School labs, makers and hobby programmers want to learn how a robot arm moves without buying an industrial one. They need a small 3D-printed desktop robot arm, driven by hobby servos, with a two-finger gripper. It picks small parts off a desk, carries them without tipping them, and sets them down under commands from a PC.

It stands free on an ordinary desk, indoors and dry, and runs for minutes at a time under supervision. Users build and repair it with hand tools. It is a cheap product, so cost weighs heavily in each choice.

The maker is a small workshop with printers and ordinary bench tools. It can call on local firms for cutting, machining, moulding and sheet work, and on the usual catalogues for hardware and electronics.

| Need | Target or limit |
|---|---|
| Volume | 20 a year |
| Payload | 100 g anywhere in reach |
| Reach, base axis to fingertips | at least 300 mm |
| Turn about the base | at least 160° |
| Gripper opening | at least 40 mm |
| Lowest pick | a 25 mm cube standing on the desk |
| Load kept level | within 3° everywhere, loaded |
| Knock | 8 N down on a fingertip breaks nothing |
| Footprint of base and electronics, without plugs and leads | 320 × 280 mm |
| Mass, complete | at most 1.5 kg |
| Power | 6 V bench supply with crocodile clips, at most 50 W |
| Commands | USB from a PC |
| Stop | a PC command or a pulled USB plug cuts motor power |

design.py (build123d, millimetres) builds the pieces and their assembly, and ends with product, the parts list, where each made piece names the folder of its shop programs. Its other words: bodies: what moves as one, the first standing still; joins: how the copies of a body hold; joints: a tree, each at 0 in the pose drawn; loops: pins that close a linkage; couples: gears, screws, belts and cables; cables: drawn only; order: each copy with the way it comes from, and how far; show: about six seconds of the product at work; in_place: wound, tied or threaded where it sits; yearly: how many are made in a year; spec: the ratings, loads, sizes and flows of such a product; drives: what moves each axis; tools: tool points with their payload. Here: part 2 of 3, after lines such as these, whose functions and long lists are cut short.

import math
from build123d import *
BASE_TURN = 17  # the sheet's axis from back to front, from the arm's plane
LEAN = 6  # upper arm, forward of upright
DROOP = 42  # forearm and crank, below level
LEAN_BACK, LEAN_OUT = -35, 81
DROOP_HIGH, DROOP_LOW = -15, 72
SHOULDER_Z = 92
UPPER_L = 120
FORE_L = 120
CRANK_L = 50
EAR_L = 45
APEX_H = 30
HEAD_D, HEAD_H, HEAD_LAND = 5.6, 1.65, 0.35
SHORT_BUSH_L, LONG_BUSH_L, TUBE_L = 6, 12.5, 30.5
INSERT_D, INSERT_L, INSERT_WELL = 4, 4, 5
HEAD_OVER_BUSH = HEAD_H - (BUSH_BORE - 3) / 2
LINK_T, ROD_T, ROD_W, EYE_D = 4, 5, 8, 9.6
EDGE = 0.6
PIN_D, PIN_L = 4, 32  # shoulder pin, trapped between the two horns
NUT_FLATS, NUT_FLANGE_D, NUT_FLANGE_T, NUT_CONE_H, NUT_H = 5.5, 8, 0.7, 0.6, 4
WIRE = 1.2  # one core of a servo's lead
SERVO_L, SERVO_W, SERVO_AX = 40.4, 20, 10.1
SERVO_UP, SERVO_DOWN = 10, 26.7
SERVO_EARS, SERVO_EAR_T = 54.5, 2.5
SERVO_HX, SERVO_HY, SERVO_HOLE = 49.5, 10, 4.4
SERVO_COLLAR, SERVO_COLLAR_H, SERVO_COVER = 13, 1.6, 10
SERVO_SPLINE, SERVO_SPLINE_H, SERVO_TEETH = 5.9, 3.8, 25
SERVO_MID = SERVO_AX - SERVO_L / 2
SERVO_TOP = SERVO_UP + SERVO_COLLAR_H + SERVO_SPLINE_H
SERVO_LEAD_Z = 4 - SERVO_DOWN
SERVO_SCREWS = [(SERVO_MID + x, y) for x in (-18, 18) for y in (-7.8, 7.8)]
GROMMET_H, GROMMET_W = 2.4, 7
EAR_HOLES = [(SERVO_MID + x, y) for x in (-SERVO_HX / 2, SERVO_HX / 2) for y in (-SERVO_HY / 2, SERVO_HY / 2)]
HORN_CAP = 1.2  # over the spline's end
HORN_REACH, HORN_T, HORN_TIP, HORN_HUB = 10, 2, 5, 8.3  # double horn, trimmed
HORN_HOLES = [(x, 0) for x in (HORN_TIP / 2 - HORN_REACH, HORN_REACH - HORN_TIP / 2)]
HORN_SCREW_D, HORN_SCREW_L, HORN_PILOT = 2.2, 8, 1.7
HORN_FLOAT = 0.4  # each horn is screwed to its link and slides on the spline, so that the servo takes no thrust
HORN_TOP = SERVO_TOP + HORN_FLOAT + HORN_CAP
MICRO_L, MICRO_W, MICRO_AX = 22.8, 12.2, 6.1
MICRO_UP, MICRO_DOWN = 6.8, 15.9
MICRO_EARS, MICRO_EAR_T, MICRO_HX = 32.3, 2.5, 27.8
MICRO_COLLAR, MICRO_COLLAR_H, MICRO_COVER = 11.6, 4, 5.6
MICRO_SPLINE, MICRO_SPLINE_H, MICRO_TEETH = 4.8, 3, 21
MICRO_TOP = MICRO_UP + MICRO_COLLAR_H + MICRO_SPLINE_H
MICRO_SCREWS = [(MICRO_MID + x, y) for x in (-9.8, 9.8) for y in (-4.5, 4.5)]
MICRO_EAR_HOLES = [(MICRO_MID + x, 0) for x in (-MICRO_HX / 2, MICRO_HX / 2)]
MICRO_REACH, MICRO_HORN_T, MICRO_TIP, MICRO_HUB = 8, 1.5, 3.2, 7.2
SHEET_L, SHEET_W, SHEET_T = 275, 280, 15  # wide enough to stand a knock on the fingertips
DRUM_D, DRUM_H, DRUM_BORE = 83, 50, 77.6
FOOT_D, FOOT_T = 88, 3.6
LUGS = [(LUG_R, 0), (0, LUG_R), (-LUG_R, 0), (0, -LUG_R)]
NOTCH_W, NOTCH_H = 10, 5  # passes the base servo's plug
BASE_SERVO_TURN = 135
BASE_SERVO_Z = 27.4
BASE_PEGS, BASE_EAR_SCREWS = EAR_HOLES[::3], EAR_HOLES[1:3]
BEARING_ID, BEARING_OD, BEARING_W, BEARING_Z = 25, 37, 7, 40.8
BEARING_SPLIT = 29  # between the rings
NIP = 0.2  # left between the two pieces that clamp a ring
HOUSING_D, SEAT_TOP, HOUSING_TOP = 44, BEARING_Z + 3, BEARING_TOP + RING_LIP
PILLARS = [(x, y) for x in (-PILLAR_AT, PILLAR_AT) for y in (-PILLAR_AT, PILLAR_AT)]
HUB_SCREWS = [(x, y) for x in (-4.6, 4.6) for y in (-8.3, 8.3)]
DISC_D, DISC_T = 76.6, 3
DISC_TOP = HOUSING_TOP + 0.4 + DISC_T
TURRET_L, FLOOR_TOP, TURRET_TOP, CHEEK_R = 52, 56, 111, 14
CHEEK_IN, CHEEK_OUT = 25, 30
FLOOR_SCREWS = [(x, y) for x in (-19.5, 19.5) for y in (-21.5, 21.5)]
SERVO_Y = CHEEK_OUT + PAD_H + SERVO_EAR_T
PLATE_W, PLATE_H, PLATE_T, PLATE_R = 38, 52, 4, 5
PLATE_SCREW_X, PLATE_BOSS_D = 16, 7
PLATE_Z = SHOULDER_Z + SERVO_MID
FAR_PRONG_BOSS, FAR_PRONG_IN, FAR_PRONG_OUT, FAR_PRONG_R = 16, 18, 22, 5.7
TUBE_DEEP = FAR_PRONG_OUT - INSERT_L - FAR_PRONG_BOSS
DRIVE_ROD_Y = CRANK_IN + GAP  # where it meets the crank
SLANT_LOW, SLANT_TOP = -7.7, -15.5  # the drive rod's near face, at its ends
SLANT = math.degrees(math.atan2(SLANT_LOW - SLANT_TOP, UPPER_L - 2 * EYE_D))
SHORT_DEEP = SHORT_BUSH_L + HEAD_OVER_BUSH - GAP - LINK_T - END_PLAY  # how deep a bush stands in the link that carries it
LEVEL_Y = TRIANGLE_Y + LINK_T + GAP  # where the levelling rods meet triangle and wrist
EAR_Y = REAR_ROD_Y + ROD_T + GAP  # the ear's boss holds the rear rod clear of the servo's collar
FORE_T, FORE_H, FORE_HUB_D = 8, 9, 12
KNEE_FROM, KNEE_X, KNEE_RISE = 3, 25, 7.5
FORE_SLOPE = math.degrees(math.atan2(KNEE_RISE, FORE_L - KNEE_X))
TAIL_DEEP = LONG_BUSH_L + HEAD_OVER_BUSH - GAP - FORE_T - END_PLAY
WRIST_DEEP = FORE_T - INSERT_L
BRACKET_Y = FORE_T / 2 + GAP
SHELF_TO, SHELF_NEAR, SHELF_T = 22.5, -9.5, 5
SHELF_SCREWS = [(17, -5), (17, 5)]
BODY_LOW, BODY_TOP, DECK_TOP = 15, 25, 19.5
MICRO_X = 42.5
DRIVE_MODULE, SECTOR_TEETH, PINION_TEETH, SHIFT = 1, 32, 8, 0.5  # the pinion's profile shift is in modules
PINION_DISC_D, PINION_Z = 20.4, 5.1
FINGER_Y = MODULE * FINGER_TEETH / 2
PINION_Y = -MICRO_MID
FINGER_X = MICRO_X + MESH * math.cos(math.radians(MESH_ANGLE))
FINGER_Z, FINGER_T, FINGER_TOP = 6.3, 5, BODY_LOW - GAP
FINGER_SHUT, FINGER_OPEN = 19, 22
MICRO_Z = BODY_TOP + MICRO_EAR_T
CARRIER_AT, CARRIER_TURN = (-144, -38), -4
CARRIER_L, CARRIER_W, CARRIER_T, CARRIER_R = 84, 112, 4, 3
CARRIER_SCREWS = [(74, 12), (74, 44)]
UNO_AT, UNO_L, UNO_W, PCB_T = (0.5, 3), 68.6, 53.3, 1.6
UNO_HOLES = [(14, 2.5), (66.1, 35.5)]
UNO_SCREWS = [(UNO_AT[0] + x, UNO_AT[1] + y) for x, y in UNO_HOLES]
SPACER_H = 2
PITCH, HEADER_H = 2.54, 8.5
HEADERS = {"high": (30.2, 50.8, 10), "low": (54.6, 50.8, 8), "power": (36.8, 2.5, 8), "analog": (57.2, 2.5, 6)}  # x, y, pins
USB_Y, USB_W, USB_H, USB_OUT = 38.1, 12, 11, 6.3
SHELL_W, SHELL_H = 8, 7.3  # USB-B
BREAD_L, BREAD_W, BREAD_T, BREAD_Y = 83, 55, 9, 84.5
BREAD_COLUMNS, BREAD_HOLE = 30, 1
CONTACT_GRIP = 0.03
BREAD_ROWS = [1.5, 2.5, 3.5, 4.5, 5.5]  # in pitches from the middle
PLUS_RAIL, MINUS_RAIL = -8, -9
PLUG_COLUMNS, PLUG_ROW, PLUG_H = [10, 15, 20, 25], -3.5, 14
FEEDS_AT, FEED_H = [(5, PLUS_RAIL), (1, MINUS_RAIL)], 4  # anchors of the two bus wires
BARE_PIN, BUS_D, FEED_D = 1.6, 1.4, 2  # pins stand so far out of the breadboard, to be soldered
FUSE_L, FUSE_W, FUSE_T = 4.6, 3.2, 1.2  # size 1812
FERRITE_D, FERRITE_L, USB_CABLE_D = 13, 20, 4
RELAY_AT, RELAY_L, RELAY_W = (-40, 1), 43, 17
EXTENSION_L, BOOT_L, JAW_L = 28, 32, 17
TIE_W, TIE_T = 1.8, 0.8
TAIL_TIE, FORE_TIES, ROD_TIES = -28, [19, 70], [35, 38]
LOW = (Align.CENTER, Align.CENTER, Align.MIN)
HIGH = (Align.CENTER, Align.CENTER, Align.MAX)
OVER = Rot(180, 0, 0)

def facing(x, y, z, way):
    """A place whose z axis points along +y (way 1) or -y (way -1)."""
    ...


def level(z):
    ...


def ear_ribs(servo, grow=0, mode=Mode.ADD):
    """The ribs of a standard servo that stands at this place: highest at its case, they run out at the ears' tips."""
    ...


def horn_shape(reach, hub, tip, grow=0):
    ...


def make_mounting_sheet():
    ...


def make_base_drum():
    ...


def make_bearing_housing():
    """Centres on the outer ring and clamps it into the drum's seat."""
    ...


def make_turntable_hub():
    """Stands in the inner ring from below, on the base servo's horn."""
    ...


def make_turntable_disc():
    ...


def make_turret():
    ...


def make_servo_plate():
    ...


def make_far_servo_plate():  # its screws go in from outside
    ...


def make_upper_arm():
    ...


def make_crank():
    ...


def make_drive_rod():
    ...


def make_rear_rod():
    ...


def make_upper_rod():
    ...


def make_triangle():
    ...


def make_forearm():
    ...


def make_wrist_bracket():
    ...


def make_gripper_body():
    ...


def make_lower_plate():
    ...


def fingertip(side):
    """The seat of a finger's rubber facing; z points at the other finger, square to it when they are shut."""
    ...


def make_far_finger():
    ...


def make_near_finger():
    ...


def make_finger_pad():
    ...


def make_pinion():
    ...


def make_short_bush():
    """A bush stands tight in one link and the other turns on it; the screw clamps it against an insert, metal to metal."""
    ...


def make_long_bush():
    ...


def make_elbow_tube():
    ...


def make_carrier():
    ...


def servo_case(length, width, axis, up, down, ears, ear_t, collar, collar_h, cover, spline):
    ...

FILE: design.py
def make_servo_case():
    with BuildPart() as case:
        add(servo_case(SERVO_L, SERVO_W, SERVO_AX, SERVO_UP, SERVO_DOWN, SERVO_EARS, SERVO_EAR_T, SERVO_COLLAR, SERVO_COLLAR_H, SERVO_COVER, SERVO_SPLINE))
        with BuildSketch():  # slotted holes in the ears
            with Locations(*EAR_HOLES):
                Circle(SERVO_HOLE / 2)
            with Locations((SERVO_MID, 0)):
                with GridLocations(SERVO_EARS, SERVO_HY, 2, 2):
                    Rectangle(3, 2.6)
        extrude(amount=SERVO_EAR_T, mode=Mode.SUBTRACT)
        ear_ribs(Location())
        with BuildSketch(Plane.YZ.offset(SERVO_AX)):  # grommet
            with Locations((0, SERVO_LEAD_Z)):
                RectangleRounded(GROMMET_W, 4.4, 1.5)
        extrude(amount=GROMMET_H)
        with Locations(*[(x, y, -SERVO_DOWN) for x, y in SERVO_SCREWS]):
            Hole(1.7, 1.2)
    return case.part


def make_micro_case():
    with BuildPart() as case:
        add(servo_case(MICRO_L, MICRO_W, MICRO_AX, MICRO_UP, MICRO_DOWN, MICRO_EARS, MICRO_EAR_T, MICRO_COLLAR, MICRO_COLLAR_H, MICRO_COVER, MICRO_SPLINE))
        with Locations(*MICRO_EAR_HOLES):
            Hole(1, MICRO_EAR_T)
        with Locations(*[(x, y, -MICRO_DOWN) for x, y in MICRO_SCREWS]):
            Hole(1.1, 0.8)
    return case.part


def servo_output(top, d, high, teeth, screw):
    with BuildPart() as output:
        with Locations((0, 0, top)):
            Cylinder(d / 2, high + 2, align=HIGH)
            with PolarLocations(d / 2, teeth):
                Box(0.1 * d, 1.3 * d / teeth, high - 0.4, align=HIGH, mode=Mode.SUBTRACT)
            Hole(screw / 2, high + 1)
    return output.part


def make_servo_output():
    return servo_output(SERVO_TOP, SERVO_SPLINE, SERVO_SPLINE_H, SERVO_TEETH, 3)


def make_micro_output():
    return servo_output(MICRO_TOP, MICRO_SPLINE, MICRO_SPLINE_H, MICRO_TEETH, 2)


def horn(output, top, high, reach, hub, tip, thick, screw):
    with BuildPart() as part:
        extrude(level(top + HORN_CAP) * horn_shape(reach, hub, tip), amount=thick, dir=(0, 0, -1))
        with Locations((0, 0, top)):
            Cylinder(hub / 2, high - 0.5, align=HIGH)
            Hole(screw / 2 + 0.1, high)
        add(output, mode=Mode.SUBTRACT)  # the splined socket
    return part.part


def make_servo_horn():
    with BuildPart() as part:
        add(horn(make_servo_output(), SERVO_TOP, SERVO_SPLINE_H, HORN_REACH, HORN_HUB, HORN_TIP, HORN_T, 3))
        with Locations(*[(x, y, SERVO_TOP + HORN_CAP) for x, y in HORN_HOLES]):
            Hole(HORN_SCREW_D / 2 + 0.05, HORN_T)
    return part.part


def make_micro_horn():
    return horn(make_micro_output(), MICRO_TOP, MICRO_SPLINE_H, MICRO_REACH, MICRO_HUB, MICRO_TIP, MICRO_HORN_T, 2)


# ---------------------------------------------------------------- bought: fasteners and bearing


def cross(size):
    with BuildSketch() as recess:
        Rectangle(size, size / 4)
        Rectangle(size / 4, size)
    return recess.sketch


def make_sunk_screw(length, head=HEAD_D, head_h=HEAD_H, point=0.3):
    land = head_h - (head - 3) / 2
    tip = 1.2 if point < 1 else 0.1
    with BuildPart() as screw:
        with BuildSketch(Plane.XZ):
            Polygon((0, -length), (tip, -length), (1.5, point - length), (1.5, -head_h), (head / 2, -land), (head / 2, 0), (0, 0), align=None)
        revolve(axis=Axis.Z)
        extrude(cross(3), amount=-1, mode=Mode.SUBTRACT)
    return screw.part


def make_wood_screw():
    return make_sunk_screw(16, 6, 1.65, 3.6)


def make_pan_screw(d, length, head, head_h):
    with BuildPart() as screw:
        Cylinder(head / 2, head_h, align=LOW)
        fillet(screw.edges().sort_by(Axis.Z)[-1], head_h / 2)
        Cylinder(d / 2, length, align=HIGH)
        chamfer(screw.faces().sort_by(Axis.Z)[0].edges(), d / 8)
        extrude(level(head_h) * cross(d), amount=-head_h / 2, mode=Mode.SUBTRACT)
    return screw.part


def make_tapping_screw(d, length, head, head_h):
    with BuildPart() as screw:
        Cylinder(head / 2, head_h, align=LOW)
        fillet(screw.edges().sort_by(Axis.Z)[-1], head_h / 2)
        with BuildSketch(Plane.XZ):
            Polygon((0, -length), (d / 10, -length), (d / 2, 0.8 * d - length), (d / 2, 0), (0, 0), align=None)
        revolve(axis=Axis.Z)
        extrude(level(head_h) * cross(d), amount=-head_h / 2, mode=Mode.SUBTRACT)
    return screw.part


def make_case_screw(d, high):
    """The head of a screw that closes a servo's case."""
    with BuildPart() as head:
        Cylinder(d / 2, high, align=LOW)
        chamfer(head.faces().sort_by(Axis.Z)[-1].edges(), high / 4)
        extrude(level(high) * cross(d * 0.6), amount=-high / 2, mode=Mode.SUBTRACT)
    return head.part


def make_ring(inner, outer, high, align=LOW):
    with BuildPart() as ring:
        Cylinder(outer / 2, high, align=align)
        Hole(inner / 2)
    return ring.part


def make_nut():
    with BuildPart() as nut:
        with BuildSketch():
            RegularPolygon(NUT_FLATS / 2, 6, major_radius=False)
            Circle(1.5, mode=Mode.SUBTRACT)
        extrude(amount=2.4)
    return nut.part


def make_flange_nut():
    with BuildPart() as nut:
        with BuildSketch():
            RegularPolygon(NUT_FLATS / 2, 6, major_radius=False, rotation=30)
        extrude(amount=NUT_H)
        Cylinder(NUT_FLANGE_D / 2, NUT_FLANGE_T, align=LOW)
        with Locations((0, 0, NUT_FLANGE_T)):
            Cone(NUT_FLANGE_D / 2, NUT_FLATS / 2, NUT_CONE_H, align=LOW)
        Hole(1.5)
    return nut.part


def make_shoulder_pin():
    with BuildPart() as pin:
        Cylinder(PIN_D / 2, PIN_L, align=LOW)
        chamfer(pin.edges().filter_by(GeomType.CIRCLE), 0.4)
    return pin.part


def make_tie(width, height, corner):
    """Drawn round a bar along x, and round a lead on its +z side."""
    w, h, hump = width / 2, height / 2, min(width / 2, 1.5 * WIRE + 0.4)
    half = [(w - corner, -h), (w, corner - h), (w, h - corner), (hump, h + WIRE + 0.3)]
    with BuildSketch(Plane.YZ) as inside:
        Polygon(*half, *[(-y, z) for y, z in reversed(half)], align=None)
    with BuildPart() as tie:
        with BuildSketch(Plane.YZ):
            add(inside.sketch_local)
            offset(amount=TIE_T)
        extrude(amount=TIE_W / 2, both=True)
        with Locations((0, 0.8, h + WIRE + 0.3)):  # head, and the stub of its tail
            Box(TIE_W + 0.4, 3.2, 2.8, align=LOW)
            Box(TIE_W, TIE_T, 5, align=LOW)
        extrude(inside.sketch, amount=TIE_W, both=True, mode=Mode.SUBTRACT)
    return tie.part


# ---------------------------------------------------------------- bought: electronics


def make_block(length, width, high, edge=0.3):
    with BuildPart() as block:
        Box(length, width, high, align=LOW)
        chamfer(block.faces().sort_by(Axis.Z)[-1].edges(), edge)
    return block.part


def make_can(d, high):
    with BuildPart() as can:
        Cylinder(d / 2, high, align=LOW)
        fillet(can.edges().sort_by(Axis.Z)[-1], 0.5)
    return can.part


def make_uno_board():
    with BuildPart() as board:
        with BuildSketch():
            Polygon((0, 0), (66, 0), (66, 2.5), (UNO_L, 5.1), (UNO_L, 37.8), (66, 40.4), (66, 51.8), (64.5, UNO_W), (0, UNO_W), align=None)
            with Locations(*UNO_HOLES, (15.3, 50.7), (66.1, 7.6)):
                Circle(1.6, mode=Mode.SUBTRACT)
        extrude(amount=PCB_T)
    return board.part


def make_header(pins):
    with BuildPart() as header:
        Box(pins * PITCH, PITCH, HEADER_H, align=LOW)
        with Locations((0, 0, HEADER_H)):
            with GridLocations(PITCH, PITCH, pins, 1):
                Box(BREAD_HOLE, BREAD_HOLE, 5, align=HIGH, mode=Mode.SUBTRACT)
    return header.part


def make_uno_chip():
    with BuildPart() as chip:
        Box(35.6, 10, 3.5, align=LOW)
        Box(35, 6.6, 7, align=LOW)
        with GridLocations(PITCH, 7.4, 14, 2):
            Box(1.2, 0.8, 5.5, align=LOW)
    return chip.part


def make_uno_jack():
    with BuildPart() as jack:
        with BuildSketch(Plane.YZ):
            Rectangle(9, 6.5, align=(Align.CENTER, Align.MIN))
            with Locations((0, 6.5)):
                Circle(4.4)
        extrude(amount=12.6)
        Box(3.5, 9, 11, align=(Align.MIN, Align.CENTER, Align.MIN))
        with BuildSketch(Plane.YZ):
            with Locations((0, 6.5)):
                Circle(3.15)
                Circle(1, mode=Mode.SUBTRACT)
        extrude(amount=10, mode=Mode.SUBTRACT)
    return jack.part


def make_usb_socket():
    with BuildPart() as socket:
        Box(16, USB_W, USB_H, align=(Align.MIN, Align.CENTER, Align.MIN))
        with Locations((0, 0, USB_H / 2)):
            Box(9, SHELL_W, SHELL_H, align=(Align.MIN, Align.CENTER, Align.CENTER), mode=Mode.SUBTRACT)
    return socket.part


def make_usb_shell():
    with BuildPart() as shell:
        with Locations((9, 0, 0)):
            Box(15, SHELL_W + CONTACT_GRIP, SHELL_H, align=(Align.MAX, Align.CENTER, Align.CENTER))
    return shell.part


def make_usb_grip():
    with BuildPart() as grip:
        for x, width, high in ((-6, 13, 11.5), (-22, 13, 11.5), (-30, 7, 7)):
            with BuildSketch(Plane.YZ.offset(x)):
                RectangleRounded(width, high, 2.5)
        loft(ruled=True)
    return grip.part


def make_usb_ferrite():
    with BuildPart() as ferrite:
        Cylinder(FERRITE_D / 2, FERRITE_L, rotation=(0, 90, 0))
        fillet(ferrite.edges().filter_by(GeomType.CIRCLE), 2)
        Cylinder(USB_CABLE_D / 2, FERRITE_L, rotation=(0, 90, 0), mode=Mode.SUBTRACT)
    return ferrite.part


def bread_hole(column, row):
    return (column - (BREAD_COLUMNS - 1) / 2) * PITCH, row * PITCH


def make_breadboard():
    rows = [side * row for side in (-1, 1) for row in BREAD_ROWS + [PLUS_RAIL, MINUS_RAIL]]
    with BuildPart() as board:
        Box(BREAD_L, BREAD_W, BREAD_T, align=HIGH)
        Box(BREAD_L, 2.4, 2, align=HIGH, mode=Mode.SUBTRACT)
        with Locations(*[bread_hole(column, row) for column in range(BREAD_COLUMNS) for row in rows]):
            Box(BREAD_HOLE, BREAD_HOLE, 6.5, align=HIGH, mode=Mode.SUBTRACT)
    return board.part


def make_plug(high):
    with BuildPart() as plug:
        with Locations((0, 0, BARE_PIN)):
            add(make_block(3 * PITCH + 0.3, PITCH + 0.2, high - BARE_PIN))
            with GridLocations(PITCH, PITCH, 3, 1):
                Box(BREAD_HOLE + CONTACT_GRIP, BREAD_HOLE, 6 + BARE_PIN, align=HIGH)
    return plug.part


def make_capacitor():
    with BuildPart() as capacitor:
        with Locations((0, 0, BARE_PIN)):
            add(make_can(8, 12))
            with GridLocations(PITCH, PITCH, 1, 2):
                Box(BREAD_HOLE + CONTACT_GRIP, BREAD_HOLE, 6 + BARE_PIN, align=HIGH)
    return capacitor.part


def make_relay_terminal():
    with BuildPart() as terminal:
        add(make_block(7.6, 15, 10, 1))
        with Locations((0, 0, 10)):
            with GridLocations(0, 5, 1, 3):
                Hole(1.7, 2)
        with Locations(Plane.YZ.offset(-3.8)):
            with Locations((-5, 3.5), (0, 3.5), (5, 3.5)):
                Box(3, 3, 6, mode=Mode.SUBTRACT)
    return terminal.part


def make_extension_plug():
    with BuildPart() as plug:
        Box(EXTENSION_L, 3 * PITCH + 0.3, PITCH + 0.2)
        chamfer(plug.edges().filter_by(Axis.X), 0.4)
        Box(0.3, 3 * PITCH + 1, PITCH + 1, mode=Mode.SUBTRACT)  # seam between plug and socket
        Box(1, 3 * PITCH - 0.6, PITCH - 0.6)
    return plug.part


def make_clip_jaws():
    with BuildPart() as jaws:
        with BuildSketch(Plane.XZ):
            Polygon((0, -3.6), (JAW_L, -1.2), (JAW_L, -0.2), (6, 0), (JAW_L, 0.2), (JAW_L, 1.2), (0, 3.6), align=None)
        extrude(amount=2.5, both=True)
    return jaws.part


def make_clip_boot():
    with BuildPart() as boot:
        for x, width, high in ((0, 8.3, 11), (-18, 8.3, 13.8), (-25, 4.4, 4.4), (-BOOT_L, 4.2, 4.2)):
            with BuildSketch(Plane.YZ.offset(x)):
                RectangleRounded(width, high, 2)
        loft(ruled=True)
    return boot.part


# ---------------------------------------------------------------- places

ARM = Pos(0, 0, SHEET_T)
BASE = ARM * Rot(0, 0, BASE_TURN)
INSIDE = BASE * Rot(0, 0, BASE_SERVO_TURN)
AXLE = ARM * Pos(0, 0, SHOULDER_Z)
UPPER = AXLE * Rot(0, LEAN, 0)
CRANK = AXLE * Rot(0, DROOP, 0)
ELBOW = UPPER * Pos(0, 0, UPPER_L) * Rot(0, -LEAN, 0)
FORE = ELBOW * Rot(0, DROOP, 0)
WRIST = FORE * Pos(FORE_L, 0, 0) * Rot(0, -DROOP, 0)
DRIVE_ROD = CRANK * Pos(-CRANK_L, 0, 0) * Rot(0, LEAN - DROOP, 0)
ROD_BAR = DRIVE_ROD * Pos(0, SLANT_LOW + ROD_T / 2, EYE_D) * Rot(SLANT, 0, 0)
REAR_ROD = AXLE * Pos(-EAR_L, 0, 0) * Rot(0, LEAN, 0)
UPPER_ROD = ELBOW * Pos(0, 0, APEX_H) * Rot(0, DROOP, 0)
KNEE = FORE * Pos(KNEE_X, 0, KNEE_RISE) * Rot(0, FORE_SLOPE, 0)
PINION = WRIST * Pos(MICRO_X, PINION_Y, 0)
FAR_FINGER, NEAR_FINGER = WRIST * Pos(FINGER_X, FINGER_Y, 0), WRIST * Pos(FINGER_X, -FINGER_Y, 0)

FAR_SIDE = Plane((0, SERVO_Y, 0), x_dir=(0, 0, 1), z_dir=(0, -1, 0)).location
NEAR_SIDE = Plane((0, -SERVO_Y, 0), x_dir=(0, 0, 1), z_dir=(0, 1, 0)).location
SERVOS = [INSIDE * Pos(0, 0, BASE_SERVO_Z), AXLE * FAR_SIDE, AXLE * NEAR_SIDE]
HORNS = [ARM * Pos(0, 0, BASE_SERVO_Z), UPPER * FAR_SIDE, CRANK * facing(0, -SERVO_Y, 0, 1)]
MICRO = PINION * Plane((0, 0, MICRO_Z), x_dir=(0, 1, 0), z_dir=(0, 0, -1)).location
FAR_PLATE, NEAR_PLATE = (servo * Pos(SERVO_MID, 0, 0) for servo in SERVOS[1:])

# Each pivot stands on the insert that its bush bears on, and points at the screw's head
SHORT_PIVOTS = [face * Pos(0, 0, -SHORT_DEEP) for face in (
    DRIVE_ROD * facing(0, DRIVE_ROD_Y, 0, -1), REAR_ROD * facing(0, EAR_Y, 0, -1), REAR_ROD * facing(0, LEVEL_Y, UPPER_L, -1),
    UPPER_ROD * facing(0, LEVEL_Y, 0, -1), UPPER_ROD * facing(FORE_L, LEVEL_Y, 0, -1))]
TAIL_PIVOT = DRIVE_ROD * facing(0, -BRACKET_Y - TAIL_DEEP, UPPER_L, 1)
WRIST_PIVOT = FORE * facing(FORE_L, FORE_T / 2 - WRIST_DEEP, 0, 1)
FINGER_PIVOTS = [place * Pos(0, 0, BODY_LOW) * OVER for place in (FAR_FINGER, NEAR_FINGER)]
LONG_PIVOTS = [TAIL_PIVOT, WRIST_PIVOT, *FINGER_PIVOTS]
ELBOW_PIVOT = UPPER * facing(0, FAR_PRONG_BOSS + TUBE_DEEP, UPPER_L, -1)
SHORT_HEAD, LONG_HEAD, ELBOW_HEAD = (Pos(0, 0, length + HEAD_OVER_BUSH) for length in (SHORT_BUSH_L, LONG_BUSH_L, TUBE_L))

ON_SHEET = Pos(*CARRIER_AT) * Rot(0, 0, CARRIER_TURN)
SHEET_PILOTS = LUGS + [tuple((ON_SHEET * Pos(*screw)).position)[:2] for screw in CARRIER_SCREWS]
CARRIER = BASE * ON_SHEET
UNO = CARRIER * Pos(*UNO_AT, CARRIER_T + SPACER_H)
ON_UNO = UNO * Pos(0, 0, PCB_T)
USB = ON_UNO * Pos(-USB_OUT, USB_Y, USB_H / 2)
BREAD = CARRIER * Pos(CARRIER_L / 2, BREAD_Y, CARRIER_T + BREAD_T)
PLUGS = [BREAD * Pos(*bread_hole(column, PLUG_ROW)) for column in PLUG_COLUMNS]
FEEDS = [BREAD * Pos(*bread_hole(*hole)) for hole in FEEDS_AT]
FUSES = [plug * Pos(0, -(BREAD_HOLE + FUSE_L) / 2, 0) for plug in PLUGS]
FERRITE = USB * Pos(-48, 0, 0)
RELAY = BREAD * Pos(*RELAY_AT, 0)
ON_RELAY = RELAY * Pos(0, RELAY_W / 2, PCB_T)
RELAY_HEADER = ON_RELAY * Pos(RELAY_L - 3, 0, 0) * Rot(0, 0, 90)
TERMINAL = ON_RELAY * Pos(4.8, 0, 0)
EXTENSION = FORE * Pos(-62, -2, 0) * Rot(0, -68, 0) * Rot(40, 0, 0)
CLIPS = [Rot(0, 0, BASE_TURN) * Pos(x, y, 4.15) * Rot(0, 0, turn) * Rot(90, 0, 0) for x, y, turn in ((-174, 84, -65), (-198, 48, -50))]

if __name__ == "__main__":
    servo, output, servo_horn, case_screw = make_servo_case(), make_servo_output(), make_servo_horn(), make_case_screw(3.4, 1.4)
    short_bush, long_bush, wood_screw, flange_nut = make_short_bush(), make_long_bush(), make_wood_screw(), make_flange_nut()
    m3 = {length: make_sunk_screw(length) for length in (8, 10, 12, 16, 18, 20, 25, 35)}
    insert, disc_insert, micro_screw = make_ring(3, INSERT_D, INSERT_L, HIGH), make_ring(3, INSERT_D, DISC_T, HIGH), make_case_screw(2.2, 1)
    horn_screw, base_screw = make_tapping_screw(HORN_SCREW_D, HORN_SCREW_L, 4.2, 1.83), make_tapping_screw(2.9, 9.5, 5.5, 2.41)
    ear_screw, far_screw, nut, spacer = make_pan_screw(1.9, 8, 3.6, 1.58), make_pan_screw(3, 12, 5.6, 2.4), make_nut(), make_ring(3.2, 6, SPACER_H)
    fore_tie, rod_tie = make_tie(FORE_T, FORE_H, 1), make_tie(ROD_T, ROD_W, EDGE)
    pad, plug, feed, fuse = make_finger_pad(), make_plug(PLUG_H), make_plug(FEED_H), make_block(FUSE_W, FUSE_L, FUSE_T, 0.1)
    header8, icsp, can, jaws, boot = make_header(8), make_block(5, 7.6, 8), make_can(6.3, 5.8), make_clip_jaws(), make_clip_boot()
    assembly = Compound(children=[
        BASE * make_mounting_sheet(),  # Mounting sheet-1
        BASE * make_base_drum(),  # Base drum-1
        *[BASE * Pos(x, y, FOOT_T - 0.2) * wood_screw for x, y in LUGS],  # Wood screw
        INSIDE * Pos(0, 0, SEAT_TOP + NIP) * make_bearing_housing(),  # Bearing housing-1
        *[INSIDE * Pos(x, y, HOUSING_TOP) * m3[12] for x, y in PILLARS],  # Housing screw
        ARM * Pos(0, 0, BEARING_Z) * make_ring(BEARING_SPLIT + 0.2, BEARING_OD, BEARING_W),  # Bearing outer ring-1
        ARM * Pos(0, 0, BEARING_Z) * make_ring(BEARING_ID, BEARING_SPLIT - 0.2, BEARING_W),  # Bearing inner ring-1
        *[place * servo for place in SERVOS],  # Servo case
        *[place * Pos(x, y, 1.2 - SERVO_DOWN) * OVER * case_screw for place in SERVOS for x, y in SERVO_SCREWS],  # Servo case screw
        *[place * output for place in HORNS],  # Servo output
        *[SERVOS[0] * Pos(x, y, SERVO_EAR_T) * base_screw for x, y in BASE_EAR_SCREWS],  # Base servo screw
        *[place * Pos(0, 0, HORN_FLOAT) * servo_horn for place in HORNS],  # Servo horn
        *[place * Pos(x, y, HORN_TOP - HORN_T) * OVER * horn_screw for place in HORNS for x, y in HORN_HOLES],  # Horn screw
        ARM * make_turntable_hub(),  # Turntable hub-1
        ARM * make_turntable_disc(),  # Turntable disc-1
        *[ARM * Pos(x, y, DISC_TOP) * m3[12] for x, y in HUB_SCREWS],  # Disc screw
        *[ARM * Pos(x, y, DISC_TOP) * disc_insert for x, y in FLOOR_SCREWS],  # Disc insert
        ARM * make_turret(),  # Turret-1
        *[ARM * Pos(x, y, FLOOR_TOP) * m3[8] for x, y in FLOOR_SCREWS],  # Turret screw
        NEAR_PLATE * make_servo_plate(),  # Servo plate-1
        *[NEAR_PLATE * Pos(0, y, SERVO_Y - CHEEK_IN) * m3[16] for y in (-PLATE_SCREW_X, PLATE_SCREW_X)],  # Plate screw
        FAR_PLATE * make_far_servo_plate(),  # Far servo plate-1
        *[FAR_PLATE * Pos(0, y, -PLATE_T) * OVER * far_screw for y in (-PLATE_SCREW_X, PLATE_SCREW_X)],  # Far plate screw
        *[ARM * facing(x, CHEEK_IN, PLATE_Z, 1) * flange_nut for x in (-PLATE_SCREW_X, PLATE_SCREW_X)],  # Flange nut
        AXLE * facing(0, -PIN_L / 2, 0, 1) * make_shoulder_pin(),  # Shoulder pin-1
        UPPER * make_upper_arm(),  # Upper arm-1
        CRANK * make_crank(),  # Crank-1
        DRIVE_ROD * make_drive_rod(),  # Drive rod-1
        REAR_ROD * make_rear_rod(),  # Rear rod-1
        UPPER_ROD * make_upper_rod(),  # Upper rod-1
        ELBOW * make_triangle(),  # Triangle-1
        FORE * make_forearm(),  # Forearm-1
        *[place * insert for place in (*SHORT_PIVOTS, *LONG_PIVOTS, ELBOW_PIVOT)],  # Insert
        ELBOW_PIVOT * make_elbow_tube(),  # Elbow tube-1
        ELBOW_PIVOT * ELBOW_HEAD * m3[35],  # Elbow screw-1
        *[place * short_bush for place in SHORT_PIVOTS],  # Short bush
        *[place * SHORT_HEAD * m3[12] for place in SHORT_PIVOTS[:3]],  # Pivot screw
        *[place * SHORT_HEAD * m3[18] for place in SHORT_PIVOTS[3:]],  # Upper rod screw
        *[place * long_bush for place in LONG_PIVOTS],  # Long bush
        TAIL_PIVOT * LONG_HEAD * m3[20],  # Tail screw-1
        WRIST_PIVOT * LONG_HEAD * m3[18],  # Wrist screw-1
        WRIST * make_wrist_bracket(),  # Wrist bracket-1
        WRIST * make_gripper_body(),  # Gripper body-1
        *[WRIST * Pos(x, y, BODY_TOP + SHELF_T) * m3[12] for x, y in SHELF_SCREWS],  # Shelf screw
        WRIST * make_lower_plate(),  # Lower plate-1
        *[place * LONG_HEAD * m3[25] for place in FINGER_PIVOTS],  # Finger screw
        FAR_FINGER * make_far_finger(),  # Far finger-1
        NEAR_FINGER * make_near_finger(),  # Near finger-1
        *[place * fingertip(side) * pad for place, side in ((FAR_FINGER, 1), (NEAR_FINGER, -1))],  # Finger pad
        PINION * make_pinion(),  # Pinion-1
        MICRO * make_micro_case(),  # Micro servo case-1
        *[MICRO * Pos(x, y, 0.8 - MICRO_DOWN) * OVER * micro_screw for x, y in MICRO_SCREWS],  # Micro servo case screw
        MICRO * make_micro_output(),  # Micro servo output-1
        MICRO * make_micro_horn(),  # Micro horn-1
        MICRO * Pos(0, 0, MICRO_Z - PINION_Z) * make_pan_screw(2, 12, 4, 1.6),  # Pinion screw-1
        *[MICRO * Pos(x, y, 0) * OVER * ear_screw for x, y in MICRO_EAR_HOLES],  # Ear screw
        *[place * fore_tie for place in (FORE * Pos(TAIL_TIE, 0, 0), *[KNEE * Pos(x, 0, 0) for x in FORE_TIES])],  # Forearm tie
        *[ROD_BAR * Pos(0, 0, z) * Rot(0, -90, 0) * rod_tie for z in ROD_TIES],  # Rod tie
        EXTENSION * make_extension_plug(),  # Extension plug-1
        CARRIER * make_carrier(),  # Carrier-1
        *[CARRIER * Pos(x, y, CARRIER_T - 0.2) * wood_screw for x, y in CARRIER_SCREWS],  # Wood screw
        *[CARRIER * Pos(x, y, CARRIER_T) * spacer for x, y in UNO_SCREWS],  # Board spacer
        *[CARRIER * Pos(x, y, 0) * OVER * m3[10] for x, y in UNO_SCREWS],  # Board screw
        *[ON_UNO * Pos(x, y, 0) * Rot(0, 0, 30) * nut for x, y in UNO_HOLES],  # Board nut
        UNO * make_uno_board(),  # Uno board-1
        ON_UNO * Pos(HEADERS["high"][:2]) * make_header(10),  # Uno long header-1
        *[ON_UNO * Pos(HEADERS[name][:2]) * header8 for name in ("low", "power")],  # Uno header
        ON_UNO * Pos(HEADERS["analog"][:2]) * make_header(6),  # Uno short header-1
        ON_UNO * Pos(46.5, 16.4, 0) * make_uno_chip(),  # Uno chip-1
        ON_UNO * Pos(-1.8, 7.6, 0) * make_uno_jack(),  # Uno jack-1
        ON_UNO * Pos(-USB_OUT, USB_Y, 0) * make_usb_socket(),  # Uno USB socket-1
        ON_UNO * Pos(6, 49, 0) * make_block(6, 6, 3.6, 1.2),  # Uno reset button-1
        ON_UNO * Pos(19, 26, 0) * make_block(11, 4.6, 3.6, 1.2),  # Uno crystal-1
        *[ON_UNO * Pos(x, y, 0) * Rot(0, 0, turn) * icsp for x, y, turn in ((64.8, 27.9, 0), (18, 45, 90))],  # Uno ICSP header
        ON_UNO * Pos(20, 34.5, 0) * make_block(5, 5, 1, 0.1),  # Uno USB chip-1
        ON_UNO * Pos(8, 17.5, 0) * make_block(3.5, 6.5, 1.6),  # Uno regulator-1
        *[ON_UNO * Pos(x, 9.8, 0) * can for x in (18, 25)],  # Uno capacitor
        USB * make_usb_shell(),  # USB plug shell-1
        USB * make_usb_grip(),  # USB plug grip-1
        FERRITE * make_usb_ferrite(),  # USB ferrite-1
        BREAD * make_breadboard(),  # Breadboard-1
        *[place * plug for place in PLUGS],  # Servo plug
        FUSES[0] * fuse,  # Gripper fuse-1
        *[place * fuse for place in FUSES[1:]],  # Servo fuse
        *[place * feed for place in FEEDS],  # Feed header
        BREAD * Pos(*bread_hole(BREAD_COLUMNS - 1, (PLUS_RAIL + MINUS_RAIL) / 2)) * make_capacitor(),  # Rail capacitor-1
        RELAY * Pos(RELAY_L / 2, RELAY_W / 2, 0) * make_block(RELAY_L, RELAY_W, PCB_T, 0.1),  # Relay board-1
        ON_RELAY * Pos(19, 0, 0) * make_block(19, 15.4, 15.2),  # Relay-1
        TERMINAL * make_relay_terminal(),  # Relay terminal-1
        RELAY_HEADER * make_header(3),  # Relay header-1
        *[place * jaws for place in CLIPS],  # Clip jaws
        CLIPS[0] * boot,  # Red clip boot-1
        CLIPS[1] * boot,  # Black clip boot-1
    ])


def ribbon(stations, colours, d=WIRE):
    """Cores side by side. A station: body, frame, point, the way across the ribbon, and its heading where that is set. They fan out into a plug."""
    points = [(frame * Pos(point)).position for _, frame, point, *_ in stations]
    cores = [{"d": d, "finish": colour + " plastic", "through": []} for colour in colours]
    for k, (body, frame, _, across, *heading) in enumerate(stations):
        turned = lambda way: (frame * Pos(way)).position - frame.position
        steps = [(b - a).normalized() for a, b in zip(points[max(k - 1, 0):], points[max(k, 1):k + 2])]
        way = (turned(heading[0]) if heading else sum(steps, Vector())).normalized()
        side = (turned(across) - way * turned(across).dot(way)).normalized()
        apart = PITCH if any(frame is plug for plug in (*PLUGS, EXTENSION)) and stations[k][2][2] <= PLUG_H else d
        for n, core in enumerate(cores):
            core["through"].append([body, list(points[k] + side * apart * (n - (len(cores) - 1) / 2)), list(way)])
    return cores

def wire(colour, *stations, d=BREAD_HOLE, covered=True):
    """One core on the frame. A station: frame, point, heading."""
    turned = lambda frame, way: ((frame * Pos(way)).position - frame.position).normalized()
    return {"d": d, "finish": colour + " plastic" if covered else colour,
            "through": [["frame", list((frame * Pos(point)).position), list(turned(frame, way))] for frame, point, way in stations]}


def link(colour, a, b, high=4):
    """A jumper that stands in two sockets, each given as a place."""
    ends = a.position, b.position
    top = Pos((ends[0].X + ends[1].X) / 2, (ends[0].Y + ends[1].Y) / 2, max(ends[0].Z, ends[1].Z) + high)
    return wire(colour, (a, (0, 0, 0), UP), (top, (0, 0, 0), (ends[1].X - ends[0].X, ends[1].Y - ends[0].Y, 0)), (b, (0, 0, 0), DOWN))


def socket(column, row):
    return BREAD * Pos(*bread_hole(column, row))


def bare(column, row):
    """Where a wire is soldered, just over the breadboard."""
    return socket(column, row) * Pos(0, 0, BARE_PIN / 2)


def uno_pin(header, n):
    x, y, pins = HEADERS[header]
    return ON_UNO * Pos(x + (n - (pins - 1) / 2) * PITCH, y, HEADER_H)


def into(plug):
    return [("frame", plug, (0, 0, PLUG_H + 5), X, DOWN), ("frame", plug, (0, 0, PLUG_H), X, DOWN)]


X, Y, UP, DOWN, BACK, NEARER = (1, 0, 0), (0, 1, 0), (0, 0, 1), (0, 0, -1), (-1, 0, 0), (0, -1, 0)
SERVO_CORES = ["#f0a020", "#d03020", "#6a3420"]  # signal, plus, ground
LEAD = (SERVO_AX + GROMMET_H, 0, SERVO_LEAD_Z)
ON_BAR, ON_ROD = FORE_H / 2 + WIRE / 2 + 0.15, -ROD_W / 2 - WIRE / 2 - 0.15
GRIPPER_LEAD = [
    ("wrist", MICRO, (MICRO_AX, 0, 4 - MICRO_DOWN), NEARER, X),
    ("wrist", WRIST, (36.5, 20, 35), NEARER, (-1, 0, -0.7)),
    ("wrist", WRIST, (30, 7, 30), (1, 0, 0.4)),  # loop at the wrist
    ("wrist", WRIST, (29, -8, 29), (0.4, 0.2, 1)),
    ("wrist", WRIST, (22, -17, 23.5), (-0.4, 0.4, 1)),
    ("wrist", WRIST, (6, -13.5, 16), (0, 0.8, 0.6)),
    *[("forearm", KNEE, (tie + x, 0, ON_BAR), Y, BACK) for tie in reversed(FORE_TIES) for x in (3, -3)],
    ("forearm", KNEE, (-1, 0, ON_BAR + 0.3), Y, (-1, 0, -0.15)),
    ("forearm", FORE, (0, 0, 7.6), Y, (-1, 0, -0.15)),
    *[("forearm", FORE, (TAIL_TIE + x, 0, ON_BAR), Y, BACK) for x in (3, -3)],
    ("forearm", FORE, (-41, -1, 12), Y, (-1, 0, 1)),  # loop over the tail
    ("forearm", FORE, (-49.5, -2, 18.5), (0, 1, 0.3), BACK),
    ("forearm", EXTENSION, (EXTENSION_L / 2, 0, 0), Y, BACK),
]
EXTENSION_LEAD = [
    ("forearm", EXTENSION, (-EXTENSION_L / 2, 0, 0), Y, BACK),
    ("drive rod", DRIVE_ROD, (-18, -11, 82), Y, (0.3, 0, -1)),
    *[("drive rod", ROD_BAR, (ON_ROD, 0, z), Y, DOWN) for z in (ROD_TIES[1] + 3, ROD_TIES[0] - 3)],
    ("drive rod", DRIVE_ROD, (-4, -18, 16), Y, (0.2, -0.4, -1)),
    ("turret", ARM, (-34, -20, 72), Y, (-0.2, 0, -1)),
    ("turret", ARM, (-53, -3, 55), Y, (-1, 0.1, 0.5)),  # free loop for the base's turn
    ("frame", BASE, (-86, 31, 89), X, (-0.4, 1, 0)),
    *into(PLUGS[0]),
]
SHOULDER_LEAD = [
    ("turret", SERVOS[1], LEAD, NEARER, X),
    ("turret", ARM, (0, 63, 116), BACK, (-0.2, 1, 0)),
    ("turret", ARM, (-6, 69, 102), BACK, (-0.4, 0, -1)),
    ("turret", ARM, (-45, 24, 60), NEARER, (-0.4, 0.4, -1)),  # free loop for the base's turn
    ("frame", BASE, (-80, 43, 80), (1, -1, 0), (-1, -1, 0.5)),
    *into(PLUGS[1]),
]
ELBOW_LEAD = [
    ("turret", SERVOS[2], LEAD, NEARER, X),
    ("turret", ARM, (-7, -53, 116), Y, (-1, 0.3, 0)),
    ("turret", ARM, (-22, -47, 96), Y, (-0.5, 0.2, -1)),
    ("turret", ARM, (-45, -14, 56), (0.5, 1, 0), (-0.2, -0.5, -1)),
    ("turret", ARM, (-49, 10, 16), (1, 1, 0), (-1, 0.8, 0.7)),  # free loop for the base's turn
    ("frame", BASE, (-88, 20, 72), X, (0.2, 1, 0.3)),
    *into(PLUGS[2]),
]
BASE_LEAD = [
    ("frame", SERVOS[0], LEAD, Y, X),
    ("frame", INSIDE, (DRUM_D / 2 + 2, 0, FOOT_T + NOTCH_H / 2), Y, X),
    ("frame", BASE, (-48, 44, 22), (-0.5, -1, 0), (-0.4, 0.1, 1)),
    ("frame", BASE, (-59, 39, 43), NEARER, (-1, -0.3, 0)),
    *into(PLUGS[3]),
]
SIGNALS = [uno_pin("high", 6), uno_pin("high", 7), uno_pin("high", 8), uno_pin("low", 1)]  # D11, D10, D9, D6
RELAY_PINS = [uno_pin("power", 4), uno_pin("power", 5), uno_pin("analog", 0)]  # 5 V, GND, A0
WIRES = [
    *[link("#d8407a", pin, socket(column - 1, PLUG_ROW - 2), 6) for pin, column in zip(SIGNALS, PLUG_COLUMNS)],
    *[wire("tin", (bare(column, rail), (0, 0, 0), X), (bare(BREAD_COLUMNS - 1, rail), (0, 0, 0), X), d=BUS_D, covered=False) for column, rail in FEEDS_AT],
    *[wire("#e0c020", (bare(column, PLUS_RAIL), (0, 0, 0), Y), (fuse, (0, -FUSE_L / 2, BARE_PIN / 2), Y), d=WIRE) for column, fuse in zip(PLUG_COLUMNS, FUSES)],
    *[wire("#208a60", (bare(column + 1, PLUG_ROW), (0, 0, 0), NEARER), (bare(column + 1, PLUS_RAIL), (0, 0.5, 1.6), NEARER),
           (bare(column + 1, MINUS_RAIL), (0, 0, 0.9), (0, -1, -0.6)), d=WIRE) for column in PLUG_COLUMNS],
    link("#208a60", uno_pin("high", 3), bare(6, MINUS_RAIL), 5.5),
    *[wire(colour, (pin, (0, 0, 0), UP), (ON_UNO, (50 + k * WIRE, 16, 22), (0.4, 1, 0.4)), (ON_UNO, (53 + k * WIRE, 66, 27), (-0.2, 1, 0)), (RELAY_HEADER, ((k - 1) * PITCH, 0, HEADER_H), DOWN))
      for k, (colour, pin) in enumerate(zip(("#7058c8", "#2878d0", "#20a090"), RELAY_PINS))],
    *[wire(colour, (clip, (-BOOT_L, 0, 0), BACK), (clip, (-BOOT_L - 25, -3, 10), (-1, 0, 0.8)), d=FEED_D) for colour, clip in zip(("#d03020", "black"), CLIPS)],
    wire("#d03020", (CLIPS[0], (JAW_L, 0, 0), X), (BASE, (-159, 57, -4), (1, -0.6, 1.6)), (TERMINAL, (-6, 0, 3.5), X), (TERMINAL, (-0.8, 0, 3.5), X), d=FEED_D),
    wire("#d03020", (TERMINAL, (-0.8, -5, 3.5), BACK), (TERMINAL, (-4, -5, 3.5), BACK), (TERMINAL, (-12, -15, 5), NEARER), (BREAD, (-34, -18, 13), (1, -0.2, 0)),
         (FEEDS[0], (0, 0, FEED_H), DOWN), d=FEED_D),
    wire("#1c4034", (CLIPS[1], (JAW_L, 0, 0), X), (BASE, (-172, 24, 3), (1, -0.4, 1.6)), (BASE, (-148, 22, 28), X), (FEEDS[1], (0, 0, FEED_H), DOWN), d=FEED_D),
    wire("black", (USB, (-30, 0, 0), BACK), (FERRITE, (-FERRITE_L / 2, 0, 0), BACK), (USB, (-88, 0, -12), (-1, 0, -0.8)), (USB, (-118, 0, -26), BACK), d=USB_CABLE_D),
]


def copies(name, count, first=1):
    return [f"{name}-{n}" for n in range(first, first + count)]


def made(name, material, finish):
    return {name: {"folder": name.lower().replace(" ", "_"), "material": material, "finish": finish}}


def bought(name, finish, grams, material, **more):
    return {"bought": name, "finish": finish, "grams": grams, "material": material, **more}


def sunk_screw(length, forming=True):
    name = "DIN 7500-M thread-forming countersunk screw" if forming else "ISO 7046 countersunk screw"
    thread = {"male": True, "d": 3, "pitch": -0.5 if forming else 0.5, "from": [0, 0, -HEAD_H], "to": [0, 0, -length]}
    return bought(f"{name} M3x{length}, cross recess", "zinc steel", round(0.15 + 0.045 * length, 2), "steel", threads=[thread])


def tapped(d, pitch, top, deep):
    return [{"male": False, "d": d, "pitch": pitch, "from": [0, 0, top], "to": [0, 0, top - deep]}]


def hinge(name, on, moves, place, axis, **more):
    return {"name": name, "type": "hinge", "on": on, "moves": moves, "at": list(place.position), "axis": list(axis), **more}


def put(names, way, travel=40):
    return {"put": [names] if isinstance(names, str) else names, "from": list(way), "travel": travel}


def heading(frame, way):
    return list((frame * Pos(way)).position - frame.position)


def servo_unit(n):
    return [f"Servo case-{n}", f"Servo output-{n}", *copies("Servo case screw", 4, 4 * n - 3)]


PRINTED = ["Base drum", "Bearing housing", "Turntable hub", "Turntable disc", "Turret", "Servo plate", "Far servo plate", "Upper arm", "Crank", "Drive rod",
           "Rear rod", "Upper rod", "Triangle", "Forearm", "Wrist bracket", "Gripper body", "Lower plate", "Far finger", "Near finger", "Pinion"]
STANDARD = "MG996R hobby servo, metal gears, 55 g, 1 N m, 6 V 2.5 A at stall"
SMALL = "SG90 hobby servo, plastic gears, 9 g, 0.15 N m, 6 V 0.7 A"
CONTROLLER = "Arduino Uno R3 controller board, 5 V 0.1 A from USB"
RELAY_MODULE = "relay module, one channel, coil 5 V, contact 30 V 10 A"
USB_LEAD = "USB-B plug, moulded on a 4 mm cable"
CLIP = "crocodile clip of a bench supply lead, insulated 50 mm, 10 A"
BLACK = "black plastic"
UNO_PARTS = ["Uno board-1", "Uno long header-1", *copies("Uno header", 2), "Uno short header-1", "Uno chip-1", "Uno jack-1", "Uno USB socket-1",
             "Uno reset button-1", "Uno crystal-1", *copies("Uno ICSP header", 2), "Uno USB chip-1", "Uno regulator-1", *copies("Uno capacitor", 2)]
RELAY_PARTS = ["Relay board-1", "Relay-1", "Relay terminal-1", "Relay header-1"]
MICRO_PARTS = ["Micro servo case-1", "Micro servo output-1", *copies("Micro servo case screw", 4)]
GRIP_RATIO = SECTOR_TEETH / PINION_TEETH
PINION_SHUT, PINION_OPEN = FINGER_SHUT * GRIP_RATIO, -FINGER_OPEN * GRIP_RATIO
ALONG_ARM = heading(UPPER, UP)
FUSE_COPIES = ["Gripper fuse-1", *copies("Servo fuse", 3)]
BUSHES = [*copies("Short bush", 5), *copies("Long bush", 4), "Elbow tube-1"]
BUSH_HOLDERS = ["Drive rod-1", "Turret-1", "Rear rod-1", "Upper rod-1", "Upper rod-1", "Drive rod-1", "Forearm-1", "Lower plate-1", "Lower plate-1", "Upper arm-1"]
AT_DESK = {"shoulder": LEAN_OUT - LEAN, "elbow": DROOP - DROOP_LOW}

product = {
    "name": "Printed desktop robot arm",
    "yearly": 20,
    "pieces": {
        **{name: piece for n in PRINTED for name, piece in made(n, "PLA", "#2a2a2e plastic").items()},
        **made("Mounting sheet", "MDF", "MDF"),
        **made("Carrier", "plywood", "maple"),
        **made("Short bush", "brass C260", "brass"),
        **made("Long bush", "brass C260", "brass"),
        **made("Elbow tube", "brass C260", "brass"),
        **made("Finger pad", "rubber NBR", "black rubber"),
        "Servo case": bought(STANDARD, "#1c1c1e plastic", 53.4, "pa6, glass-filled"),
        "Servo case screw": bought(STANDARD, "nickel", 0.09, "steel"),
        "Servo output": bought(STANDARD, "brass", 1.2, "brass", threads=tapped(3, 0.5, SERVO_TOP, SERVO_SPLINE_H + 1)),
        "Servo horn": bought("double servo horn, 25 teeth, trimmed to 20 mm", BLACK, 0.4, "pom"),
        "Micro servo case": bought(SMALL, "#2a2ea8 plastic", 8.1, "PC"),
        "Micro servo case screw": bought(SMALL, "nickel", 0.025, "steel"),
        "Micro servo output": bought(SMALL, "white plastic", 0.7, "pom", threads=tapped(2, 0.4, MICRO_TOP, MICRO_SPLINE_H + 1)),
        "Micro horn": bought("double servo horn, 21 teeth, trimmed to 16 mm", "white plastic", 0.2, "pom"),
        "Bearing outer ring": {"bought": "BEARING 6805"},
        "Bearing inner ring": {"bought": "BEARING 6805"},
        "Shoulder pin": {"bought": f"ISO2338 {PIN_D}x{PIN_L}"},
        "Wood screw": {"bought": "WOOD 3x16"},
        "Insert": {"bought": "INSERT M3x4"},
        "Disc insert": {"bought": "INSERT M3x3"},
        "Flange nut": bought("flange nut M3, smooth, class 8", "zinc steel", 0.6, "steel", threads=tapped(3, 0.5, NUT_H, NUT_H)),
        "Far plate screw": {"bought": "ISO7045 M3x12"},
        "Horn screw": {"bought": f"TAPPING {HORN_SCREW_D}x{HORN_SCREW_L}"},
        "Base servo screw": {"bought": "TAPPING 2.9x9.5"},
        "Pinion screw": {"bought": "ISO7045 M2x12"},
        "Ear screw": {"bought": "TAPPING 1.9x8"},
        "Board nut": {"bought": "ISO4032 M3"},
        "Board screw": sunk_screw(10, False),
        "Turret screw": sunk_screw(8, False),
        "Elbow screw": sunk_screw(35, False),
        "Pivot screw": sunk_screw(12, False),
        "Upper rod screw": sunk_screw(18, False),
        "Wrist screw": sunk_screw(18, False),
        "Tail screw": sunk_screw(20, False),
        "Finger screw": sunk_screw(25, False),
        "Shelf screw": sunk_screw(12),
        "Plate screw": sunk_screw(16),
        "Housing screw": sunk_screw(12),
        "Disc screw": sunk_screw(12),
        "Forearm tie": bought("miniature cable tie 1.8 x 70, nylon, 35 N", BLACK, 0.08, "pa66", flexible=True),
        "Rod tie": bought("miniature cable tie 1.8 x 70, nylon, 35 N", BLACK, 0.08, "pa66", flexible=True),
        "Extension plug": bought("servo plug in the socket of its extension lead, 3 pins, 3 A", BLACK, 1, "pa66"),
        "Servo plug": bought("servo plug on a 3-pin header, 2.54 mm pitch, 3 A", BLACK, 0.6, "pa66"),
        "Feed header": bought("long-pin header 1x3, 2.54 mm pitch, anchor of a soldered bus wire", BLACK, 0.18, "pa66"),
        "Servo fuse": bought("resettable fuse 1812, 16 V, holds 1.1 A, trips at 2.2 A", "#d8c060 plastic", 0.05, "epoxy"),
        "Gripper fuse": bought("resettable fuse 1812, 30 V, holds 0.3 A, trips at 0.6 A", "#d8c060 plastic", 0.05, "epoxy"),
        "Board spacer": bought("round spacer M3 x 2, bore 3.2, outside 6, nylon", "white plastic", 0.05, "pa66"),
        "Uno board": bought(CONTROLLER, "#0c6cb0 plastic", 12, "FR4"),
        "Uno long header": bought(CONTROLLER, BLACK, 0.9, "pa66"),
        "Uno header": bought(CONTROLLER, BLACK, 0.7, "pa66"),
        "Uno short header": bought(CONTROLLER, BLACK, 0.5, "pa66"),
        "Uno chip": bought(CONTROLLER, BLACK, 3.5, "epoxy"),
        "Uno jack": bought(CONTROLLER, BLACK, 1.5, "pa66"),
        "Uno USB socket": bought(CONTROLLER, "nickel", 3, "steel"),
        "Uno reset button": bought(CONTROLLER, "grey plastic", 0.2, "pa66"),
        "Uno crystal": bought(CONTROLLER, "nickel", 0.5, "steel"),
        "Uno ICSP header": bought(CONTROLLER, BLACK, 0.4, "pa66"),
        "Uno USB chip": bought(CONTROLLER, BLACK, 0.1, "epoxy"),
        "Uno regulator": bought(CONTROLLER, BLACK, 0.1, "epoxy"),
        "Uno capacitor": bought(CONTROLLER, "aluminium", 0.3, "aluminium"),
        "USB plug shell": bought(USB_LEAD, "nickel", 2, "steel"),
        "USB plug grip": bought(USB_LEAD, BLACK, 4, "PVC"),
        "USB ferrite": bought(USB_LEAD, BLACK, 7, "ferrite in PVC"),
        "Breadboard": bought("solderless breadboard, half size, 83 x 55, adhesive back", "white plastic", 38, "ABS"),
        "Rail capacitor": bought("electrolytic capacitor 1000 uF 10 V", BLACK, 1, "aluminium"),
        "Relay board": bought(RELAY_MODULE, "#c02858 plastic", 2.5, "FR4"),
        "Relay": bought(RELAY_MODULE, "#1468d8 plastic", 9, "PBT"),
        "Relay terminal": bought(RELAY_MODULE, "#1468d8 plastic", 2.5, "pa66"),
        "Relay header": bought(RELAY_MODULE, BLACK, 0.3, "pa66"),
        "Clip jaws": bought(CLIP, "nickel", 2.5, "mild steel, nickel-plated"),
        "Red clip boot": bought(CLIP, "red plastic", 1.2, "soft pvc"),
        "Black clip boot": bought(CLIP, BLACK, 1.2, "soft pvc"),
    },
    "bodies": {
        "frame": ["Mounting sheet-1", "Base drum-1"],
        "turret": ["Turntable hub-1", "Turntable disc-1", "Turret-1", "Bearing inner ring-1", "Servo output-1", "Servo horn-1", *copies("Horn screw", 2), *copies("Disc screw", 4),
                   *copies("Disc insert", 4), *copies("Turret screw", 4), "Servo case-2", "Servo case-3", *copies("Servo case screw", 8, 5), "Servo plate-1", *copies("Plate screw", 2),
                   "Far servo plate-1", *copies("Far plate screw", 2), *copies("Flange nut", 2), "Shoulder pin-1", "Short bush-2", "Insert-2", "Pivot screw-2"],
        "upper arm": ["Upper arm-1", "Servo output-2", "Servo horn-2", *copies("Horn screw", 2, 3), "Elbow tube-1", "Insert-10", "Elbow screw-1"],
        "crank": ["Crank-1", "Servo output-3", "Servo horn-3", *copies("Horn screw", 2, 5)],
        "drive rod": ["Drive rod-1", "Short bush-1", "Insert-1", "Pivot screw-1", "Long bush-1", "Insert-6", "Tail screw-1", *copies("Rod tie", 2)],
        "forearm": ["Forearm-1", "Long bush-2", "Insert-7", "Wrist screw-1", *copies("Forearm tie", 3), "Extension plug-1"],
        "rear rod": ["Rear rod-1", "Short bush-3", "Insert-3", "Pivot screw-3"],
        "triangle": ["Triangle-1"],
        "upper rod": ["Upper rod-1", *copies("Short bush", 2, 4), *copies("Insert", 2, 4), *copies("Upper rod screw", 2)],
        "wrist": ["Wrist bracket-1", "Gripper body-1", *copies("Shelf screw", 2), "Lower plate-1", *copies("Finger screw", 2), *copies("Long bush", 2, 3), *copies("Insert", 2, 8),
                  "Micro servo case-1", *copies("Micro servo case screw", 4), *copies("Ear screw", 2)],
        "pinion": ["Pinion-1", "Micro servo output-1", "Micro horn-1", "Pinion screw-1"],
        "far finger": ["Far finger-1", "Finger pad-1"],
        "near finger": ["Near finger-1", "Finger pad-2"],
    },
    "joins": [
        *[[insert, "Turntable disc-1", "press"] for insert in copies("Disc insert", 4)],  # knurled and melted in
        *[[insert, holder.replace("Lower plate", "Gripper body"), "press"] for insert, holder in zip(copies("Insert", 10), BUSH_HOLDERS)],  # knurled and melted in
        *[[bush, holder, "press"] for bush, holder in zip(BUSHES, BUSH_HOLDERS)],
        ["Finger pad-1", "Far finger-1", "glue"],
        ["Finger pad-2", "Near finger-1", "glue"],
        *[[f"Servo horn-{n}", f"Servo output-{n}", "press"] for n in range(1, 4)],  # pushed onto the spline
        ["Micro horn-1", "Micro servo output-1", "press"],  # pushed onto the spline and screwed
        *[[tie, "Forearm-1", "tie"] for tie in copies("Forearm tie", 3)],
        *[[tie, "Drive rod-1", "tie"] for tie in copies("Rod tie", 2)],
        *[[part, parts[0], "solder"] for parts in (UNO_PARTS, RELAY_PARTS) for part in parts[1:]],
        ["Breadboard-1", "Carrier-1", "glue"],  # its adhesive back
        ["Relay board-1", "Breadboard-1", "glue"],  # double-sided foam tape
        *[[plug, "Breadboard-1", "press"] for plug in (*copies("Servo plug", 4), *copies("Feed header", 2), "Rail capacitor-1")],  # sprung contacts
        *[[fuse, plug, "solder"] for fuse, plug in zip(FUSE_COPIES, copies("Servo plug", 4))],
        ["USB plug shell-1", "Uno USB socket-1", "press"],  # sprung contacts
    ],
    # At full lean and droop the fingers are 18 mm over the desk and the wrist is 7 mm over it.
    # Shoulder and elbow limit each other: the controller keeps lean less droop between -70 and 65 degrees, droop under 68 until lean is 25, the tips within 305 mm of the base axis, and the wrist off the sheet.
    # Each range is the axis's own
    "joints": [
        hinge("base", "frame", "turret", ARM, UP, range=[BASE_TURN - 90, BASE_TURN + 90]),
        hinge("shoulder", "turret", "upper arm", AXLE, Y, range=[LEAN_BACK - LEAN, LEAN_OUT - LEAN], after={"elbow": 25}),
        hinge("elbow", "turret", "crank", AXLE, NEARER, range=[DROOP - DROOP_LOW, DROOP - DROOP_HIGH], after={"shoulder": 25}),
        hinge("forearm pivot", "upper arm", "forearm", ELBOW, NEARER),
        hinge("crank pin", "crank", "drive rod", DRIVE_ROD, Y),
        hinge("ear pin", "turret", "rear rod", REAR_ROD, Y),
        hinge("triangle pivot", "upper arm", "triangle", ELBOW, Y),
        hinge("apex pin", "triangle", "upper rod", UPPER_ROD, Y),
        hinge("wrist pivot", "forearm", "wrist", WRIST, Y),
        hinge("grip", "wrist", "pinion", PINION, UP, range=[PINION_OPEN, PINION_SHUT]),
        hinge("far finger pivot", "wrist", "far finger", FAR_FINGER, UP),
        hinge("near finger pivot", "wrist", "near finger", NEAR_FINGER, UP),
    ],
    "loops": [
        {"between": ["drive rod", "forearm"], "at": list(TAIL_PIVOT.position), "axis": Y},
        {"between": ["rear rod", "triangle"], "at": list(SHORT_PIVOTS[2].position), "axis": Y},
        {"between": ["upper rod", "wrist"], "at": list(SHORT_PIVOTS[4].position), "axis": Y},
    ],
    "couples": [
        {"follows": "far finger pivot", "drive": "grip", "ratio": -1 / GRIP_RATIO, "between": ["Far finger-1", "Pinion-1"]},
        {"follows": "near finger pivot", "drive": "far finger pivot", "ratio": -1, "between": ["Near finger-1", "Far finger-1"]},
    ],
    "drives": [
        *[{"joint": joint, "by": [f"Servo case-{n}", f"Servo output-{n}"], "rated": 0.33, "peak": 1.0, "speed": 350} for n, joint in enumerate(("base", "shoulder", "elbow"), 1)],
        {"joint": "grip", "by": ["Micro servo case-1", "Micro servo output-1"], "rated": 0.05, "peak": 0.15, "speed": 500},
    ],
    # Grip: the rated 0.05 N m through 32 : 8, less 15%, gives 2.5 N on each pad. At a friction of 0.7 they hold 3.5 N; the payload asks 1 N at rest and 1.6 N in a full swing.
    # Pads and fingers give, so that the servo's angle sets the force.
    "tools": [{"on": "Gripper body-1", "at": list((WRIST * Pos(FINGER_X + 35, 0, FINGER_Z + FINGER_T / 2)).position), "payload_kg": 0.1}],
    # Servo rail: 6 V, 10 A, from a bench supply by the two 10 A clips and 1 mm2 wire. Red goes through the relay's COM and NO to the plus bus, black to the minus bus:
    #   two 1.5 mm2 wires along the breadboard's rails, with 1000 uF across their ends. Each servo's plug is soldered to them by 0.34 mm2 wire, the plus through a
    #   resettable fuse, so the breadboard's contacts carry signals only. The servos take under 2 A together at work and 8.2 A if all start at once (3 x 2.5 + 0.7);
    #   a lasting stall trips that servo's fuse. Each has its driver and potentiometer inside.
    # Logic rail: 5 V, 0.5 A, from USB to the Uno; its ground is linked to the minus bus.
    # Gripper servo: D11, plug 1, lead and extension along the arm. Shoulder servo: D10, plug 2. Elbow servo: D9, plug 3. Base servo: D6, plug 4, through the drum's notch.
    # Stop: A0 holds the relay in by the three-wire ribbon; a stop command, a reset or a pulled USB plug opens the servo rail. No brakes, fans or outside sensors.
    "cables": [core for lead in (GRIPPER_LEAD, EXTENSION_LEAD, SHOULDER_LEAD, ELBOW_LEAD, BASE_LEAD) for core in ribbon(lead, SERVO_CORES)] + WIRES,
    # Each servo is centred before its spline enters the horn. Screws in brass get thread locker; those in PLA form their own, tight thread.
    "order": [
        {"put": ["Mounting sheet-1"]},
        put("Base drum-1", UP),
        put(copies("Wood screw", 4), UP, 60),
        put(servo_unit(1), UP, 60),
        put(copies("Base servo screw", 2), UP),
        {"group": "hub", "steps": [{"put": ["Turntable hub-1"]}, put("Servo horn-1", DOWN), put(copies("Horn screw", 2), DOWN)]},
        put("@hub", UP),
        put(["Bearing outer ring-1", "Bearing inner ring-1"], UP),
        put("Bearing housing-1", UP),
        put(copies("Housing screw", 4), UP),
        {"group": "disc", "steps": [{"put": ["Turntable disc-1"]}, put(copies("Disc insert", 4), UP)]},
        put("@disc", UP),
        put(copies("Disc screw", 4), UP),
        {"group": "turret", "steps": [{"put": ["Turret-1"]}, put("Insert-2", Y)]},
        put("@turret", UP),
        put(copies("Turret screw", 4), UP, 70),
        {"group": "upper arm", "steps": [{"put": ["Upper arm-1"]}, put("Insert-10", Y), put("Servo horn-2", Y), put(copies("Horn screw", 2, 3), Y)]},
        put("@upper arm", ALONG_ARM, 60),
        put("Crank-1", heading(CRANK, BACK), 60),
        put("Shoulder pin-1", NEARER, 60),  # through the near cheek's window, as are the crank's horn and its screws
        put("Servo horn-3", NEARER),
        put(copies("Horn screw", 2, 5), NEARER),
        put(servo_unit(3), NEARER),
        put("Servo plate-1", NEARER),
        put(copies("Plate screw", 2), Y, 80),  # straight through the far cheek
